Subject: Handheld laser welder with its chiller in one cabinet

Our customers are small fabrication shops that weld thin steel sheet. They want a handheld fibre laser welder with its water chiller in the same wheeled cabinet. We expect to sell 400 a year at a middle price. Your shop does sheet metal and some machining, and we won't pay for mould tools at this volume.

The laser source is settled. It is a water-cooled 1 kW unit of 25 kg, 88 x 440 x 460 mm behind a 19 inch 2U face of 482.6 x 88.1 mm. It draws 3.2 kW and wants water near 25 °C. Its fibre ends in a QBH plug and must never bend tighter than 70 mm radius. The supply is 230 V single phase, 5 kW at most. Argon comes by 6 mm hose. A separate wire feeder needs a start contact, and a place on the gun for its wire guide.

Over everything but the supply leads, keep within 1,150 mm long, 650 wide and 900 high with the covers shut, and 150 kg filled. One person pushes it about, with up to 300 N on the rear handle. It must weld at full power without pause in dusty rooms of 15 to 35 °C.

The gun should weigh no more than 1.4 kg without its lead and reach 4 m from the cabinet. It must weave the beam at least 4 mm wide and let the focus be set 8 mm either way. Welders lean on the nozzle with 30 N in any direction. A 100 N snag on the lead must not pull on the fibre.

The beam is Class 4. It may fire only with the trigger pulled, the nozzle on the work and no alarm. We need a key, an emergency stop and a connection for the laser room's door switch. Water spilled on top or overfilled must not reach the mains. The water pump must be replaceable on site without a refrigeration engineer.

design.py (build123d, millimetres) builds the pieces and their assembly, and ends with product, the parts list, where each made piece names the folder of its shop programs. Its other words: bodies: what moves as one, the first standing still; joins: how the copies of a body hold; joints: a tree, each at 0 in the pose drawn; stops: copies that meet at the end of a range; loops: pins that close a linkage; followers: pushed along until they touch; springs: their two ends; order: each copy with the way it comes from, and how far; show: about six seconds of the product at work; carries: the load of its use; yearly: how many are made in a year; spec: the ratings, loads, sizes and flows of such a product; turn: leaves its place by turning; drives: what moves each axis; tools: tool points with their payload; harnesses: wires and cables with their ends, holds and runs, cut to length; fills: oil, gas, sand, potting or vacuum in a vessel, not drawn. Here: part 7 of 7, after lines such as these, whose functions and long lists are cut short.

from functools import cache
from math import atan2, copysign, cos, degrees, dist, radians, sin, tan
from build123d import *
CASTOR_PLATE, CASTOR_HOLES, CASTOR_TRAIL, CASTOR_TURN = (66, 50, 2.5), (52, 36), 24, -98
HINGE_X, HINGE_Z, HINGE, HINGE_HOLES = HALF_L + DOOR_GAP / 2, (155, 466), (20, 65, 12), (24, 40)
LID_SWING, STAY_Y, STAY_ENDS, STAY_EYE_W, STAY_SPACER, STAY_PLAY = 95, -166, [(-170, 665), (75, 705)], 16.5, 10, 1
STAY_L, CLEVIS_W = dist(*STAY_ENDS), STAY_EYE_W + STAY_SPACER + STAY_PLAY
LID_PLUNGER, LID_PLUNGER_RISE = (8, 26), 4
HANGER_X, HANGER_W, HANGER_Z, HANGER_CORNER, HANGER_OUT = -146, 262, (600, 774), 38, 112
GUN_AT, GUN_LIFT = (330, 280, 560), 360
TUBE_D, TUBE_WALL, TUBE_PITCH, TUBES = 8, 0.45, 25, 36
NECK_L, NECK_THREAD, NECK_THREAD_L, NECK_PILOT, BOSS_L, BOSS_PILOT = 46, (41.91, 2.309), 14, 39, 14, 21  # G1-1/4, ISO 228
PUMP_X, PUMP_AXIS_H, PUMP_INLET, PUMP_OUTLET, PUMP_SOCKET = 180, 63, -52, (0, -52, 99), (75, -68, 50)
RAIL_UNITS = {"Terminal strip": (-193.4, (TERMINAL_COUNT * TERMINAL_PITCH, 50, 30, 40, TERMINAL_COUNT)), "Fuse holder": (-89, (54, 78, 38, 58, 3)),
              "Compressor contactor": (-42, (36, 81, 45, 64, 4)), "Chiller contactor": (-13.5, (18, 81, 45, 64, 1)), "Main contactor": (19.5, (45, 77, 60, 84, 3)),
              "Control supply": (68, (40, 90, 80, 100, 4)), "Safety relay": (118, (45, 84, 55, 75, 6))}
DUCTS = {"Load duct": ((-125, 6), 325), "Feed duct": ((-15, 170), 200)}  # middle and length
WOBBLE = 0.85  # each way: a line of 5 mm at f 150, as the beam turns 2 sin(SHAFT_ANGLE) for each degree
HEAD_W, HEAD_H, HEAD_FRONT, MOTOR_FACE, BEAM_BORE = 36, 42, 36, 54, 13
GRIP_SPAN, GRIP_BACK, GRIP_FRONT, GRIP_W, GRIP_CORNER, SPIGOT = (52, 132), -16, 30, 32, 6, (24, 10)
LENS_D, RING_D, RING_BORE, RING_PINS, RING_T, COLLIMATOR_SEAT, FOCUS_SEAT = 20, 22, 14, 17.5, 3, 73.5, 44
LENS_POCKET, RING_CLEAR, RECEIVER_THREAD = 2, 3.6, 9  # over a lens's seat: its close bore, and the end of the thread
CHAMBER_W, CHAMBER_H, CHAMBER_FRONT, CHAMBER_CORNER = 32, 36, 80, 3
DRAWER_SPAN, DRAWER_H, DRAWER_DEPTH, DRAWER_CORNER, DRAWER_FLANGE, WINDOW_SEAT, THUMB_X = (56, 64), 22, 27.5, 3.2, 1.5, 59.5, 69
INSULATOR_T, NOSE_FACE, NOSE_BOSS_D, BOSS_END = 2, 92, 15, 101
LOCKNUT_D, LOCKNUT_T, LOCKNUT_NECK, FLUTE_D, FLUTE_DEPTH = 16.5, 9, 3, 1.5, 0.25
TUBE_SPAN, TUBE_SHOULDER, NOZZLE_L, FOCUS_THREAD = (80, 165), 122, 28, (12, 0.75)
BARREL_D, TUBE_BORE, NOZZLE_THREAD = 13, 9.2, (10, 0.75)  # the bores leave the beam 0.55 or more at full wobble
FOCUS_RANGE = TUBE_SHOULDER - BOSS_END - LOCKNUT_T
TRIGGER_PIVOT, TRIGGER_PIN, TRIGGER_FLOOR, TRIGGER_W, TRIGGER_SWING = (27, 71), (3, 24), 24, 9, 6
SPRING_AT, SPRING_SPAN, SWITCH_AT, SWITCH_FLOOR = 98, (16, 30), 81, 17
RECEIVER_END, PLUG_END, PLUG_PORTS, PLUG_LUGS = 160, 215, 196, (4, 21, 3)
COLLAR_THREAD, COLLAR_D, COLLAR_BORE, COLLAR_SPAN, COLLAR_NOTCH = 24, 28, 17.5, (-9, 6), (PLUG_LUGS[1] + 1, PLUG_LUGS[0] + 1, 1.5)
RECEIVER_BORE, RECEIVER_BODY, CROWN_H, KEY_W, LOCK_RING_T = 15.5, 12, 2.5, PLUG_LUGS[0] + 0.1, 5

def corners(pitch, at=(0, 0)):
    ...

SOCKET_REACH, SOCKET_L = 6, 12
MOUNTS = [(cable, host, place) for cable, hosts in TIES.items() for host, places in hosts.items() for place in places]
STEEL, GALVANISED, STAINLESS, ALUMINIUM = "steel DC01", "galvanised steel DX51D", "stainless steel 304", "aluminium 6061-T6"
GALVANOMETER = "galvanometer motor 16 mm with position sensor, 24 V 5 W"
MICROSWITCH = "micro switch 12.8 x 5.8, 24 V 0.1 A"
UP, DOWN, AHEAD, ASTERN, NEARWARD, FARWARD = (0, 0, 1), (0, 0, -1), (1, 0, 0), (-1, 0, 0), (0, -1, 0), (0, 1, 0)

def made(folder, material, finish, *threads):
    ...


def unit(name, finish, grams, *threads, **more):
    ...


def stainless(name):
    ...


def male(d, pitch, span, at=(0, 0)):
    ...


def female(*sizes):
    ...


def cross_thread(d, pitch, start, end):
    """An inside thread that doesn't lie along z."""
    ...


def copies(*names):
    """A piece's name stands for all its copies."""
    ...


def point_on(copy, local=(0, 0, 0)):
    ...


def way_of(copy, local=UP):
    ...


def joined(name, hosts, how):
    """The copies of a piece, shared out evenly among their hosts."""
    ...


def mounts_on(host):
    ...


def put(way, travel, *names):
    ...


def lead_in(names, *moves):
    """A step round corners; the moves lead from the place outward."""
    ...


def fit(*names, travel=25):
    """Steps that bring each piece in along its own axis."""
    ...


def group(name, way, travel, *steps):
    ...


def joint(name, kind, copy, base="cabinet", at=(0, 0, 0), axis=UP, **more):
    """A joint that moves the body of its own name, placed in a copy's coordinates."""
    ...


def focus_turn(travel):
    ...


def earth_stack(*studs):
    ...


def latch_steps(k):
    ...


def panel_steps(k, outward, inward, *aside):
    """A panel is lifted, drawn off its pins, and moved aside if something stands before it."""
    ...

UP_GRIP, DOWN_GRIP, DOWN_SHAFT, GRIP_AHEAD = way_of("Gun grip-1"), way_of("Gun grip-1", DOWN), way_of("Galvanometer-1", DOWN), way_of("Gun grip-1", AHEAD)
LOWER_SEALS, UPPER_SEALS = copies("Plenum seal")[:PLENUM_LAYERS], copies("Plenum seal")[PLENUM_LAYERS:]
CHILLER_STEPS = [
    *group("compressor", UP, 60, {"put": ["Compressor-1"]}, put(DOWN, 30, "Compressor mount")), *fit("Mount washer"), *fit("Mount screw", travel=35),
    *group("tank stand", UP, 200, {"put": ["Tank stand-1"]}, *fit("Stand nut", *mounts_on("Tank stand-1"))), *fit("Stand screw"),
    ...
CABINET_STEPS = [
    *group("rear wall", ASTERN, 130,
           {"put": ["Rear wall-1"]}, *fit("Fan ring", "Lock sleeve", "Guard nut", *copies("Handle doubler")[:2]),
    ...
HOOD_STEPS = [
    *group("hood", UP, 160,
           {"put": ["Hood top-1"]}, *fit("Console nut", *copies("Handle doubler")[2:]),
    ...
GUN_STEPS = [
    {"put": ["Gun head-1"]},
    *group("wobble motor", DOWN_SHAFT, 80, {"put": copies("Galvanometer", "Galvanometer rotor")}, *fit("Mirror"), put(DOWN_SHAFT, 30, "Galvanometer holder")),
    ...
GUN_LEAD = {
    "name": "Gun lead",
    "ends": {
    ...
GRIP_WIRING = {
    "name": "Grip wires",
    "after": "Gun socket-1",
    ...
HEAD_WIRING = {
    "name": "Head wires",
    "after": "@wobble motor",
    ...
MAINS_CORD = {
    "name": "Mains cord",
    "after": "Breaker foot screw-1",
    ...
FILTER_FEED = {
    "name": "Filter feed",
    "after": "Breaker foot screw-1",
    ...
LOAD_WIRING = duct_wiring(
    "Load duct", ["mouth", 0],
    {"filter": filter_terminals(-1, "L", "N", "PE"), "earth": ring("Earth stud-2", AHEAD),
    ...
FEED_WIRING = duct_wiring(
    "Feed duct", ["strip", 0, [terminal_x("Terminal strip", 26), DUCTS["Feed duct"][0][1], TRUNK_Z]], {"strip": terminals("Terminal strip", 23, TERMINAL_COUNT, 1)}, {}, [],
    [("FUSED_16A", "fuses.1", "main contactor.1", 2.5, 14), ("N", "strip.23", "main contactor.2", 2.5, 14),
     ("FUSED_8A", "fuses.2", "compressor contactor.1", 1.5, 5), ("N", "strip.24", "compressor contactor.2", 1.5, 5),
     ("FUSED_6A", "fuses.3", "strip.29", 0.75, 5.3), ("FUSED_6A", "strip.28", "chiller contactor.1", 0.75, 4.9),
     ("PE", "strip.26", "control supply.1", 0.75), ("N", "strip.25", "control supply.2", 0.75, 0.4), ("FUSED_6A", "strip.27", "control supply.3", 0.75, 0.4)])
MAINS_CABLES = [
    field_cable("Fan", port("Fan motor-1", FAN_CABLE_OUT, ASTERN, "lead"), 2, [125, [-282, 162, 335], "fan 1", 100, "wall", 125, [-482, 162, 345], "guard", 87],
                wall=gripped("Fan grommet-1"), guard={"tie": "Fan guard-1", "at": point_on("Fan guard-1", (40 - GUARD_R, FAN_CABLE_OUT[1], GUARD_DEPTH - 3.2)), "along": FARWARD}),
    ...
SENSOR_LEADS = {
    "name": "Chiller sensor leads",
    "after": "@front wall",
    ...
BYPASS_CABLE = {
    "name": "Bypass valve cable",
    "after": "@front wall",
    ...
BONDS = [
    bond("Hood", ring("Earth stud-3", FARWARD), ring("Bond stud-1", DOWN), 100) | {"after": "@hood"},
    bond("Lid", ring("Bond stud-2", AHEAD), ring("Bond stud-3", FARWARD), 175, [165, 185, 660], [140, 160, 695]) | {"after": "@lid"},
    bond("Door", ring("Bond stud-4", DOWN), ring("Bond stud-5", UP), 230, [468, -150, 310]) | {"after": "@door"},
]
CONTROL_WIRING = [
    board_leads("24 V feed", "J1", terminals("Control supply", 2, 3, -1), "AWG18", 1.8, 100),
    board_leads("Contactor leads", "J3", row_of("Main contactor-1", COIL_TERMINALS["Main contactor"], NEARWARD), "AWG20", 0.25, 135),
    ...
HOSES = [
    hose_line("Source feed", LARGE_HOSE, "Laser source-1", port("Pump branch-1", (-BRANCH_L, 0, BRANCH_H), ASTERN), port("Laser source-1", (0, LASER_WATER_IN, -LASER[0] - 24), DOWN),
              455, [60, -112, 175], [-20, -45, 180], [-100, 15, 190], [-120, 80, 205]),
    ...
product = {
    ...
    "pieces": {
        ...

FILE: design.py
        "Galvanometer": unit(GALVANOMETER, "blackened steel", 24),
        "Galvanometer rotor": unit(GALVANOMETER, "stainless steel", 3),
        "Mirror": unit("fused silica scanner mirror 30 x 14 x 2 with a 6 mm tab, coated for 1080 nm", "chrome", 1.8, material="glass"),
        "Galvanometer holder": made("galvanometer_holder", ALUMINIUM, "aluminium"),
        "Galvanometer screw": {"bought": "ISO4026 M3x8"},
        "Centring screw": stainless("ISO4762 M2.5x10"),
        "Centring set screw": {"bought": "ISO4026 M3x6"},
        "Mirror cover": made("mirror_cover", "aluminium 5052-H32", "aluminium"),
        "Cover screw": stainless("ISO7380 M3x8"),
        "Gas seal": {"bought": "ORING 4x1"},
        "Gun grip": made("gun_grip", ALUMINIUM, "aluminium", female(RING_D, 1, (-GRIP_SPAN[0] - SPIGOT[1] - 0.3, RING_CLEAR - COLLIMATOR_SEAT)),
                         female(RING_D, 1, (-GRIP_SPAN[1], RECEIVER_THREAD - GRIP_SPAN[1]))),
        "Grip screw": stainless("ISO10642 M3x8"),
        "Collimator": unit("fused silica lens 20 x 5, f 60", "clear", 3, material="glass"),
        "Focus lens": unit("fused silica lens 20 x 4.5, f 150", "clear", 3, material="glass"),
        "Lens ring": made("lens_ring", "brass C360", "brass", male(RING_D, 1, (0, RING_T))),
        "Trigger": made("trigger", "acetal (POM)", "black plastic"),
        "Trigger pin": unit("grooved pin 3 x 24 with quarter-length taper grooves", "stainless steel", 1.3, material="stainless steel 303"),
        "Trigger spring": made("trigger_spring", STAINLESS, "stainless steel"),
        "Trigger switch": unit(MICROSWITCH, "black plastic", 0.6),
        "Switch plunger": unit(MICROSWITCH, "red plastic", 0.1),
        "Gun gas fitting": unit("push-in fitting M5 for 6 mm tube", "chrome", 6, male(5, 0.8, (0, -4))),
        "Gun socket": unit("M8 twelve-pin screened metal panel socket with flying leads, M10x0.75", "chrome", 7, male(10, 0.75, (0, -SOCKET_REACH))),
        "Fibre receiver": made("fibre_receiver", "stainless steel 303", "stainless steel", male(RING_D, 1, (-8, -2)),
                               male(COLLAR_THREAD, 1, (RECEIVER_BODY + 2, RECEIVER_END - GRIP_SPAN[1]))),
        "Fibre plug": unit("water-cooled QBH plug of the delivery fibre", "chrome", 95,
                           *[cross_thread(5, 0.8, *[(0, side * y, PLUG_PORTS - RECEIVER_END) for y in (7, 2)]) for side in (-1, 1)]),
        "Fibre collar": made("fibre_collar", ALUMINIUM, "aluminium", female(COLLAR_THREAD, 1, (COLLAR_SPAN[0], 0.5))),
        "Collar lock ring": made("collar_lock_ring", ALUMINIUM, "aluminium", female(COLLAR_THREAD, 1, (0, LOCK_RING_T))),
        "Fibre contact": unit("insulated pair of linked spring pins, pitch 4, stroke 0.6, gold-plated", "black plastic", 0.3),
        "Lead anchor": made("lead_anchor", "aluminium 5052-H32", "aluminium"),
        "Anchor screw": stainless("ISO10642 M3x8"),
        "Water elbow": unit("push-in swivel elbow M5 for 6 mm tube", "chrome", 6, male(5, 0.8, (0, -4))),
        "Lens chamber": made("lens_chamber", ALUMINIUM, "aluminium", cross_thread(RING_D, 1, (HEAD_FRONT, 0, 0), (FOCUS_SEAT - RING_CLEAR, 0, 0))),
        "Lens sensor": unit("NTC 10k bead 2 x 4, B 3950, with PTFE leads", "black plastic", 0.03),
        "Chamber screw": stainless("ISO4762 M3x40"),
        "Window drawer": made("window_drawer", ALUMINIUM, "aluminium"),
        "Protective window": unit("fused silica window 18 x 2", "clear", 1.1, material="glass"),
        "Window seal": unit("spring-energised PTFE face seal 14 x 18 x 3", "white plastic", 0.6, material="PTFE"),
        "Thumb screw": unit("knurled thumb screw M3x6", "stainless steel", 3, male(3, 0.5, (0, -6))),
        "Nose insulator": made("nose_insulator", "phenolic laminate", "black plastic"),
        "Nozzle base": made("nozzle_base", ALUMINIUM, "aluminium", female(*FOCUS_THREAD, (CHAMBER_FRONT + INSULATOR_T - NOSE_FACE, BOSS_END - NOSE_FACE))),
        "Nose bush": unit("insulating shoulder bush for M2.5, 3.4 x 6", "black plastic", 0.07, material="PPS-GF40"),
        "Nose screw": stainless("ISO4762 M2.5x14"),
        "Contact screw": stainless("ISO7380 M3x5"),
        "Wire fork": made("wire_fork", ALUMINIUM, "aluminium"),
        "Fork bush": unit("insulating shoulder bush for M3, 4 x 10", "black plastic", 0.12, material="PPS-GF40"),
        "Fork washer": stainless("ISO7089 M3"),
        "Fork screw": stainless("ISO4762 M3x20"),
        "Fork clamp screw": stainless("ISO4762 M4x18"),
        "Focus tube": made("focus_tube", "stainless steel 303", "stainless steel", male(*FOCUS_THREAD, (TUBE_SPAN[0] - TUBE_SHOULDER, -1.5)), female(*NOZZLE_THREAD, (TUBE_SPAN[1] - TUBE_SHOULDER - 8, TUBE_SPAN[1] - TUBE_SHOULDER))),
        "Focus locknut": made("focus_locknut", ALUMINIUM, "aluminium", female(*FOCUS_THREAD, (0, LOCKNUT_T))),
        "Nozzle": made("nozzle", "copper", "copper", male(*NOZZLE_THREAD, (-6, -1.5))),
    },
    "bodies": {
        "cabinet": ["Base-1"],
        "door": copies("Door", "Hinge door leaf", "Door hinge screw", "Latch body-1", "Latch nut-1", "Bond stud-5", *earth_stack("Bond stud-5")),
        "lid": copies("Lid", "Lid seal", "Latch body-2", "Latch nut-2", "Stay lug", "Stay nut-2", "Stay screw-2", "Stay spacer-2", "Bond stud-3", *earth_stack("Bond stud-3")),
        "stay": ["Stay cylinder-1"],
        "stay rod": ["Stay rod-1"],
        "lid plunger": ["Lid plunger-1"],
        **{name: [f"{piece}-{k}" for piece in ("Latch barrel", "Latch cam", "Cam washer", "Cam screw")] for k, name in ((1, "door latch"), (2, "lid latch"))},
        "filler cap": ["Filler cap-1"],
        "fan": ["Fan impeller-1"],
        **{f"{name} {k}": [f"{piece}-{k}" for piece in pieces] for k in (1, 2)
           for name, *pieces in (("vent fan", "Vent rotor"), ("rear wheel", "Rear wheel"), ("swivel", "Swivel fork", "Front axle"), ("front wheel", "Front wheel"))},
        "stop": ["Stop mushroom-1"],
        "key": ["Key knob-1"],
        "start": ["Start cap-1"],
        "breaker": ["Breaker lever-1"],
        "gun": copies("Gun head", "Galvanometer", "Galvanometer holder", "Galvanometer screw", "Centring screw", "Centring set screw", "Lens sensor",
                      "Mirror cover", "Cover screw", "Gas seal", "Gun grip", "Grip screw", "Collimator", "Focus lens",
                      "Lens ring", "Trigger pin", "Trigger spring", "Trigger switch", "Gun gas fitting", "Gun socket", "Fibre receiver", "Fibre plug", "Fibre collar",
                      "Water elbow", "Lens chamber", "Chamber screw", "Nose insulator", "Nozzle base", "Nose screw", "Contact screw",
                      "Wire fork", "Fork washer", "Fork screw", "Fork clamp screw", "Nose bush", "Fork bush", "Collar lock ring", "Fibre contact", "Lead anchor", "Anchor screw"),
        "wobble": ["Galvanometer rotor-1", "Mirror-1"],
        "trigger": ["Trigger-1"],
        "plunger": ["Switch plunger-1"],
        "focus": ["Focus tube-1", "Nozzle-1"],
        "focus lock": ["Focus locknut-1"],
        "drawer": ["Window drawer-1", "Protective window-1", "Window seal-1"],
        "drawer screw": ["Thumb screw-1"],
    },
    "joins": [
        # Self-clinching nuts, standoffs and studs: the sheet flows into their undercuts
        *[join for name, hosts in {
            "Mount nut": ["Base"], "Base nut": ["Base"], "Floor nut": ["Base"],
            "Deck nut": ["Deck"], "Plate standoff": ["Deck"], "Earth stud": ["Deck"], "Keeper nut": ["Front wall"], "Guard nut": ["Rear wall"],
            "Hood nut": ["Hood near side", "Hood far side"], "Back nut": ["Hood far side", "Hood near side"], "Holster nut": ["Hood far side"],
            "Console nut": ["Hood top"], "Pivot nut": ["Lid near rail", "Lid far rail"], "Hanger nut": ["Hanger back"], "Board standoff": ["Gear plate"],
            "Cheek foot nut": ["Condenser cheek"], "Cheek head nut": ["Condenser cheek"], "Stand nut": ["Tank stand"], "Guide nut": ["Deck"],
            "Tank nut": ["Tank rim"],
            "Lug nut": ["Panel lug"], "Hatch nut": ["Front wall"], "Breaker foot nut": ["Deck"], "Ladder nut": ["Cable ladder"], "Filter nut": ["Deck"], "Stay nut": ["Stay bracket", "Stay lug"],
        }.items() for join in joined(name, hosts, "press")],
        # TIG seams; ribs, doublers, lugs, brackets, the gauge's nuts and the brims of the lid's rails are spot welded, the panel pins and bond studs stud welded
        *[[f"{name}-1", "Hood top-1", "weld"] for name in ("Hood near side", "Hood far side", "Lid near rail", "Lid far rail", "Lid keeper", "Lid front rail")],
        *[[cross, end, "weld"] for cross in copies("Lid keeper", "Lid front rail") for end in copies("Lid near rail", "Lid far rail", "Hood near side", "Hood far side")],
        ["Stay bracket-1", "Lid near rail-1", "weld"],
        *joined("Handle doubler", ["Rear wall", "Hood top", "Hood top"], "weld"), *joined("Panel lug", ["Side panel"], "weld"), *joined("Lock sleeve", ["Rear wall"], "weld"),
        *joined("Holster cheek", ["Holster"], "weld"),
        *joined("Gauge nut", ["Tank front"], "weld"), *joined("Capillary bracket", ["Tank lid"], "weld"),
        *joined("Base rib", ["Base"], "weld"), ["Fan ring-1", "Rear wall-1", "weld"], ["Hanger saddle-1", "Hanger back-1", "weld"], ["Hanger saddle-1", "Hanger plate-1", "weld"],
        *joined("Panel pin", ["Side panel"], "weld"), *joined("Bond stud", ["Hood far side"] * 2 + ["Lid", "Front wall", "Door"], "weld"), ["Stay lug-1", "Lid-1", "weld"],
        *[[f"{name}-1", "Tank shell-1", "weld"] for name in ("Tank side", "Tank front", "Tank rear", "Tank outlet")],
        *[[f"Tank {end}-1", "Tank side-1", "weld"] for end in ("front", "rear")],
        *[[f"Tank {wall}-1", "Tank rim-1", "weld"] for wall in ("shell", "side", "front", "rear")],
        *joined("Tank boss", ["Tank front"] + ["Tank rear"] * 3, "weld"), ["Filler neck-1", "Tank front-1", "weld"], ["Evaporator-1", "Tank lid-1", "weld"],
        # A mandrel swages the hairpins out into the fins' collars and the cheeks; the refrigerant circuit is silver-brazed by torch
        *joined("Hairpin", ["Fin block"], "crimp"),
        *[join for cheek in copies("Condenser cheek") for join in joined("Hairpin", [cheek], "crimp")],
        *[[bend, f"Hairpin-{k + step}", "solder"] for k, bend in enumerate(copies("Return bend"), 1) for step in (0, 1)],
        *[[a, b, "solder"] for line in (copies("Hairpin-1", "Liquid line", "Drier", "Capillary", "Coil adapter", "Evaporator", "Suction line", "Compressor",
                                               "Discharge line", f"Hairpin-{TUBES // 2}"),
                                        copies("Discharge line", "Bypass tee", "Bypass line", "Bypass valve", "Coil adapter")) for a, b in zip(line, line[1:])],
        ["Pressure switch-1", "Discharge line-1", "solder"], ["Charging valve-1", "Suction line-1", "solder"], ["Suction lagging-1", "Suction line-1", "glue"],
        ["Bypass lagging-1", "Bypass line-1", "glue"], *joined("Capillary sleeve", ["Capillary"], "glue"),
        ["Suction hose-1", "Pump-1", "press"], ["Suction hose-1", "Tank outlet-1", "press"], ["Optics restrictor-1", "Pump branch-1", "press"],
        *joined("Hose clamp", ["Suction hose"], "clamp"), *joined("Pipe clip", ["Liquid line", "Liquid line", "Bypass line", "Capillary sleeve"], "clamp"),
        *joined("Tank side foam", ["Tank shell", "Tank side"], "glue"), ["Tank floor foam-1", "Tank shell-1", "glue"],
        *joined("Plenum seal", ["Base", *LOWER_SEALS[:-1], "Deck", *UPPER_SEALS[:-1]], "glue"),
        *joined("Screen mesh", ["Screen frame"], "glue"), *joined("Screen backing", ["Screen mesh"], "glue"),
        *joined("Screen magnet", ["Screen frame"], "glue"), *joined("Screen magnet", ["Side panel"], "magnet"),
        *[[pin, "Front wall-1" if point_on(pin)[0] > 0 else "Rear wall-1", "rests"] for pin in copies("Panel pin")],
        ["Rating plate-1", "Hood near side-1", "glue"], *joined("Door bumper", ["Hood top"], "glue"), ["Cable seal-1", "Deck-1", "glue"], ["Lid seal-1", "Lid-1", "glue"],
        *joined("Tie mount", [host for _, host, _ in MOUNTS], "glue"), *[[f"{name} cover-1", f"{name}-1", "snap"] for name in DUCTS],
        *[[f"{name}-1", "Gear rail-1", "snap"] for name in RAIL_UNITS], ["Breaker-1", "Breaker rail-1", "snap"], ["Thermostat-1", "Front wall-1", "snap"],
        *joined("Display clamp", ["Display"], "clamp"),
        ["Mirror-1", "Galvanometer rotor-1", "glue"], ["Trigger switch-1", "Gun grip-1", "glue"], ["Trigger pin-1", "Gun grip-1", "press"],
        ["Fibre contact-1", "Fibre receiver-1", "glue"], ["Galvanometer-1", "Galvanometer holder-1", "glue"], ["Lens sensor-1", "Lens chamber-1", "glue"],
    ],
    "joints": [
        joint("door", "hinge", "Hinge fixed leaf-1", at=(0, 0, HINGE[2]), axis=(0, -1, 0), range=[0, 180], after={"door latch": 90}),
        joint("door latch", "hinge", "Latch barrel-1", "door", range=[0, 90], holds_by=["Latch body-1", "Latch barrel-1"]),
        # The gas spring carries the lid from 40 degrees up, and brakes its fall below that.
        joint("lid", "hinge", "Lid pivot-1", range=[0, LID_SWING], after={"lid latch": 90}, holds_by=["Stay cylinder-1", "Stay rod-1"]),
        joint("stay", "hinge", "Stay cylinder-1", "lid", axis=FARWARD),
        joint("stay rod", "slide", "Stay rod-1", "stay", at=(0, 0, STAY_L - 35)),
        joint("lid latch", "hinge", "Latch barrel-2", "lid", range=[0, 90], holds_by=["Latch body-2", "Latch barrel-2"]),
        joint("lid plunger", "slide", "Lid plunger-1", at=(0, 0, 12), range=[0, LID_PLUNGER_RISE]),
        joint("filler cap", "screw", "Filler cap-1", pitch=NECK_THREAD[1], range=[0, 360 * (NECK_THREAD_L // NECK_THREAD[1])], comes_out=True, after={"door latch": 90, "door": 120}),
        joint("fan", "hinge", "Fan impeller-1", at=(0, 0, 48), axis=DOWN),  # clockwise from behind: it draws the air out through its guard
        *[joint(f"vent fan {k}", "hinge", f"Vent rotor-{k}", at=(0, 0, -10)) for k in (1, 2)],
        *[joint(f"rear wheel {k}", "hinge", f"Rear wheel-{k}", axis=FARWARD) for k in (1, 2)],
        *[joint(f"swivel {k}", "hinge", f"Swivel fork-{k}", at=(0, 0, -12)) for k in (1, 2)],
        *[joint(f"front wheel {k}", "hinge", f"Front wheel-{k}", f"swivel {k}", axis=FARWARD) for k in (1, 2)],
        joint("stop", "slide", "Stop mushroom-1", range=[-4, 0], holds_by=["Stop switch-1", "Stop mushroom-1"]),
        joint("key", "hinge", "Key knob-1", range=[-90, 0], holds_by=["Key switch-1", "Key knob-1"]),
        # The start button keeps no setting: its own spring returns it
        joint("start", "slide", "Start cap-1", range=[-3, 0], holds_by=["Start switch-1", "Start cap-1"]),
        joint("breaker", "hinge", "Breaker lever-1", axis=ASTERN, range=[0, 70], holds_by=["Breaker-1", "Breaker lever-1"]),
        # Once out of its holster the gun is free in the hand, as far as its lead reaches
        joint("gun", "slide", "Holster-1", range=[0, GUN_LIFT], comes_out=True),
        joint("wobble", "hinge", "Galvanometer rotor-1", "gun", at=(0, 0, -34), range=[-WOBBLE, WOBBLE]),
        joint("trigger", "hinge", "Trigger-1", "gun", axis=FARWARD, range=[0, TRIGGER_SWING]),
        joint("plunger", "slide", "Switch plunger-1", "gun", range=[-1.4, 0]),
        # The tube screws in until its shoulder meets the locknut, and right out to be changed.
        joint("focus", "screw", "Focus locknut-1", "gun", pitch=FOCUS_THREAD[1], range=[-focus_turn(FOCUS_RANGE), focus_turn(TUBE_SHOULDER - TUBE_SPAN[0])], comes_out=True,
              after={"gun": GUN_LIFT, "focus lock": focus_turn(FOCUS_RANGE)}),
        joint("focus lock", "screw", "Focus locknut-1", "focus", pitch=FOCUS_THREAD[1], range=[0, focus_turn(FOCUS_RANGE)]),
        joint("drawer", "slide", "Window drawer-1", "gun", at=(WINDOW_SEAT, 0, 0), axis=NEARWARD, range=[0, 28], comes_out=True, after={"gun": GUN_LIFT, "drawer screw": 3600}),
        joint("drawer screw", "screw", "Thumb screw-1", "gun", pitch=0.5, range=[0, 3600], comes_out=True),
    ],
    "stops": [
        {"joint": "door", "at": 0, "between": ["Door-1", "Door bumper-2"]},
        {"joint": "door", "at": 180, "between": ["Hinge door leaf-1", "Hinge fixed leaf-1"]},
        {"joint": "lid", "at": 0, "between": ["Lid-1", "Lid near rail-1"]},
        {"joint": "lid", "at": LID_SWING, "between": ["Stay rod-1", "Stay cylinder-1"]},
        {"joint": "gun", "at": 0, "between": ["Gun head-1", "Holster-1"]},
        *[{"joint": "trigger", "at": at, "between": ["Trigger-1", "Gun grip-1"]} for at in (0, TRIGGER_SWING)],
    ],
    "loops": [{"between": ["stay rod", "cabinet"], "at": point_on("Stay rod-1", (0, 0, STAY_L)), "axis": FARWARD}],
    "followers": [{"joint": "plunger", "between": ["Switch plunger-1", "Trigger-1"], "toward": 1},
                  {"joint": "lid plunger", "between": ["Lid plunger-1", "Lid-1"], "toward": 1}],
    "springs": [{"copy": "Trigger spring-1", "from": ["gun", point_on("Trigger spring-1")],
                 "to": ["trigger", point_on("Trigger spring-1", (0, 0, SPRING_SPAN[1] - SPRING_SPAN[0]))]}],
    "drives": [
        {"joint": "wobble", "by": ["Galvanometer-1", "Galvanometer rotor-1"], "rated": 0.005, "peak": 0.02, "speed": 1200, "brake": False},
        {"joint": "fan", "by": ["Fan motor-1", "Fan impeller-1"], "rated": 0.35, "peak": 0.5, "speed": 8280, "brake": False},
        *[{"joint": f"vent fan {k}", "by": [f"Vent fan-{k}", f"Vent rotor-{k}"], "rated": 0.003, "peak": 0.006, "speed": 18000, "brake": False} for k in (1, 2)],
    ],
    "harnesses": [MAINS_CORD, FILTER_FEED, LOAD_WIRING, FEED_WIRING, *MAINS_CABLES, *BONDS, SENSOR_LEADS, BYPASS_CABLE, *CONTROL_WIRING, GUN_LEAD, HEAD_WIRING, GRIP_WIRING, *HOSES],
    "tools": [{"on": "Nozzle-1", "at": point_on("Nozzle-1", (0, 0, NOZZLE_L)), "payload_kg": 0}],
    "carries": [{"on": ["Hanger saddle-1"], "newtons": 60}],
    "fills": [{"in": "Tank shell-1", "of": "water", "litres": 12}],  # 11 stand in the tank, under the filler, and 1 in pump, source and hoses

    "order": [
        {"put": ["Base-1"]}, *fit("Base nut", "Floor nut", "Mount nut", travel=6), *fit("Base rib", *mounts_on("Base-1")),
        put(DOWN, 30, "Rigid castor", "Rear wheel", "Rear axle"), put(DOWN, 30, "Swivel plate", "Swivel fork", "Front wheel", "Front axle"),
        *[lead_in([nut for nut in copies("Castor nut") if point_on(nut)[1] * side > 0], (0, 0, 0.5), (0, -12 * side, 0), (0, 0, 50)) for side in (-1, 1)],
        *[lead_in(copies(name)[k::4], (0, 0, -drop), (x, 0, 0), (0, 0, -70))
          for name, drop in (("Castor washer", 2), ("Castor screw", 18)) for k, (x, _) in enumerate(corners(CASTOR_HOLES))],
        *CHILLER_STEPS, *CABINET_STEPS, *HOOD_STEPS,
        {"group": "door", "steps": [{"put": ["Door-1"]}, *fit("Bond stud-5", *earth_stack("Bond stud-5")),
                                    put(NEARWARD, 20, "Hinge fixed leaf", "Hinge door leaf"), *fit("Door hinge screw"), *latch_steps(1)]},
        lead_in(["@door"], (1, -13, 0), (90, 0, 0)), lead_in(copies("Post hinge screw"), (0, 15, 0), (-120, 0, 0), (0, -60, 0)),
        *fit("Holster spacer"), *group("holster", FARWARD, 30, {"put": ["Holster-1"]}, put(ASTERN, 20, "Holster cheek-1"), put(AHEAD, 20, "Holster cheek-2")),
        *fit("Holster screw", "Holster grommet", travel=45),
        *panel_steps(1, NEARWARD, FARWARD), *panel_steps(2, FARWARD, NEARWARD, (-140, 0, 0)),
        *group("gun", UP, 170, *GUN_STEPS),
        *group("fibre end", DOWN_GRIP, 45,
               {"put": ["Fibre plug-1"]}, put(UP_GRIP, 45, "Fibre collar") | {"turn": {"at": point_on("Fibre plug-1"), "axis": DOWN_GRIP, "angle": 90}}),
        *fit("Water elbow"), put(way_of("Lead anchor-1", ASTERN), 25, "Lead anchor"), *fit("Anchor screw"),
    ],
    "show": [
        {"move": {"door latch": 90, "lid latch": 90}, "seconds": 0.3},
        {"move": {"door": 120, "lid": LID_SWING}, "seconds": 1.2},
        {"move": {"door": 0, "lid": 0}, "seconds": 1},
        {"move": {"door latch": 0, "lid latch": 0, "breaker": 70}, "seconds": 0.3},
        {"move": {"key": -90, "start": -3}, "seconds": 0.3},
        {"move": {"start": 0, "gun": GUN_LIFT}, "seconds": 0.9},
        {"move": {"trigger": TRIGGER_SWING}, "seconds": 0.2},
        *[{"move": {"wobble": WOBBLE * (-1) ** k, "fan": 300 * k, "vent fan 1": 500 * k, "vent fan 2": 500 * k}, "seconds": 0.4, "steady": True} for k in range(1, 5)],
        {"move": {"trigger": 0, "wobble": 0}, "seconds": 0.2},
        {"move": {"gun": 0}, "seconds": 0.8},
    ],
    "spec": {
        "volts": 230, "watts": 5000,
        "grams": 122000,
        "hot": {"Optics heater-1": 35},
        "flows": [{"of": "argon", "bar": 0.5, "in": point_on("Gun gas fitting-1", (0, 0, 2)), "out": point_on("Nozzle-1", (0, 0, 6)), "bore": 2.5},
                  {"of": "water", "bar": 0.03, "in": point_on("Tank outlet-1", (0, 0, 3)), "out": point_on("Pump-1", (-20, 0, PUMP_AXIS_H)), "bore": 14}],
        # The high side is rated to the cut-out's 42 bar, the low side for R-410A at rest at 45 C; the cabinet is pushed and tipped by its handles.
        "loads": [*[{"in": f"{name}-1", "bar": 42} for name in ("Discharge line", "Bypass line", "Hairpin", "Return bend", "Liquid line", "Capillary")],
                  *[{"in": f"{name}-1", "bar": 27} for name in ("Evaporator", "Suction line")],
                  {"on": "Handle bar-1", "newtons": 300, "way": AHEAD, "at": point_on("Handle bar-1")},
                  {"on": "Nozzle-1", "newtons": 30, "way": UP, "at": point_on("Nozzle-1", (0, 0, NOZZLE_L))}],
        "size": [None, None, HANGER_Z[1]],
        "mates": [["Console-1", "22 hole", point_on("Stop switch-1"), way_of("Stop switch-1")], ["Gas inlet-1", "push-in 6"]],
    },
}
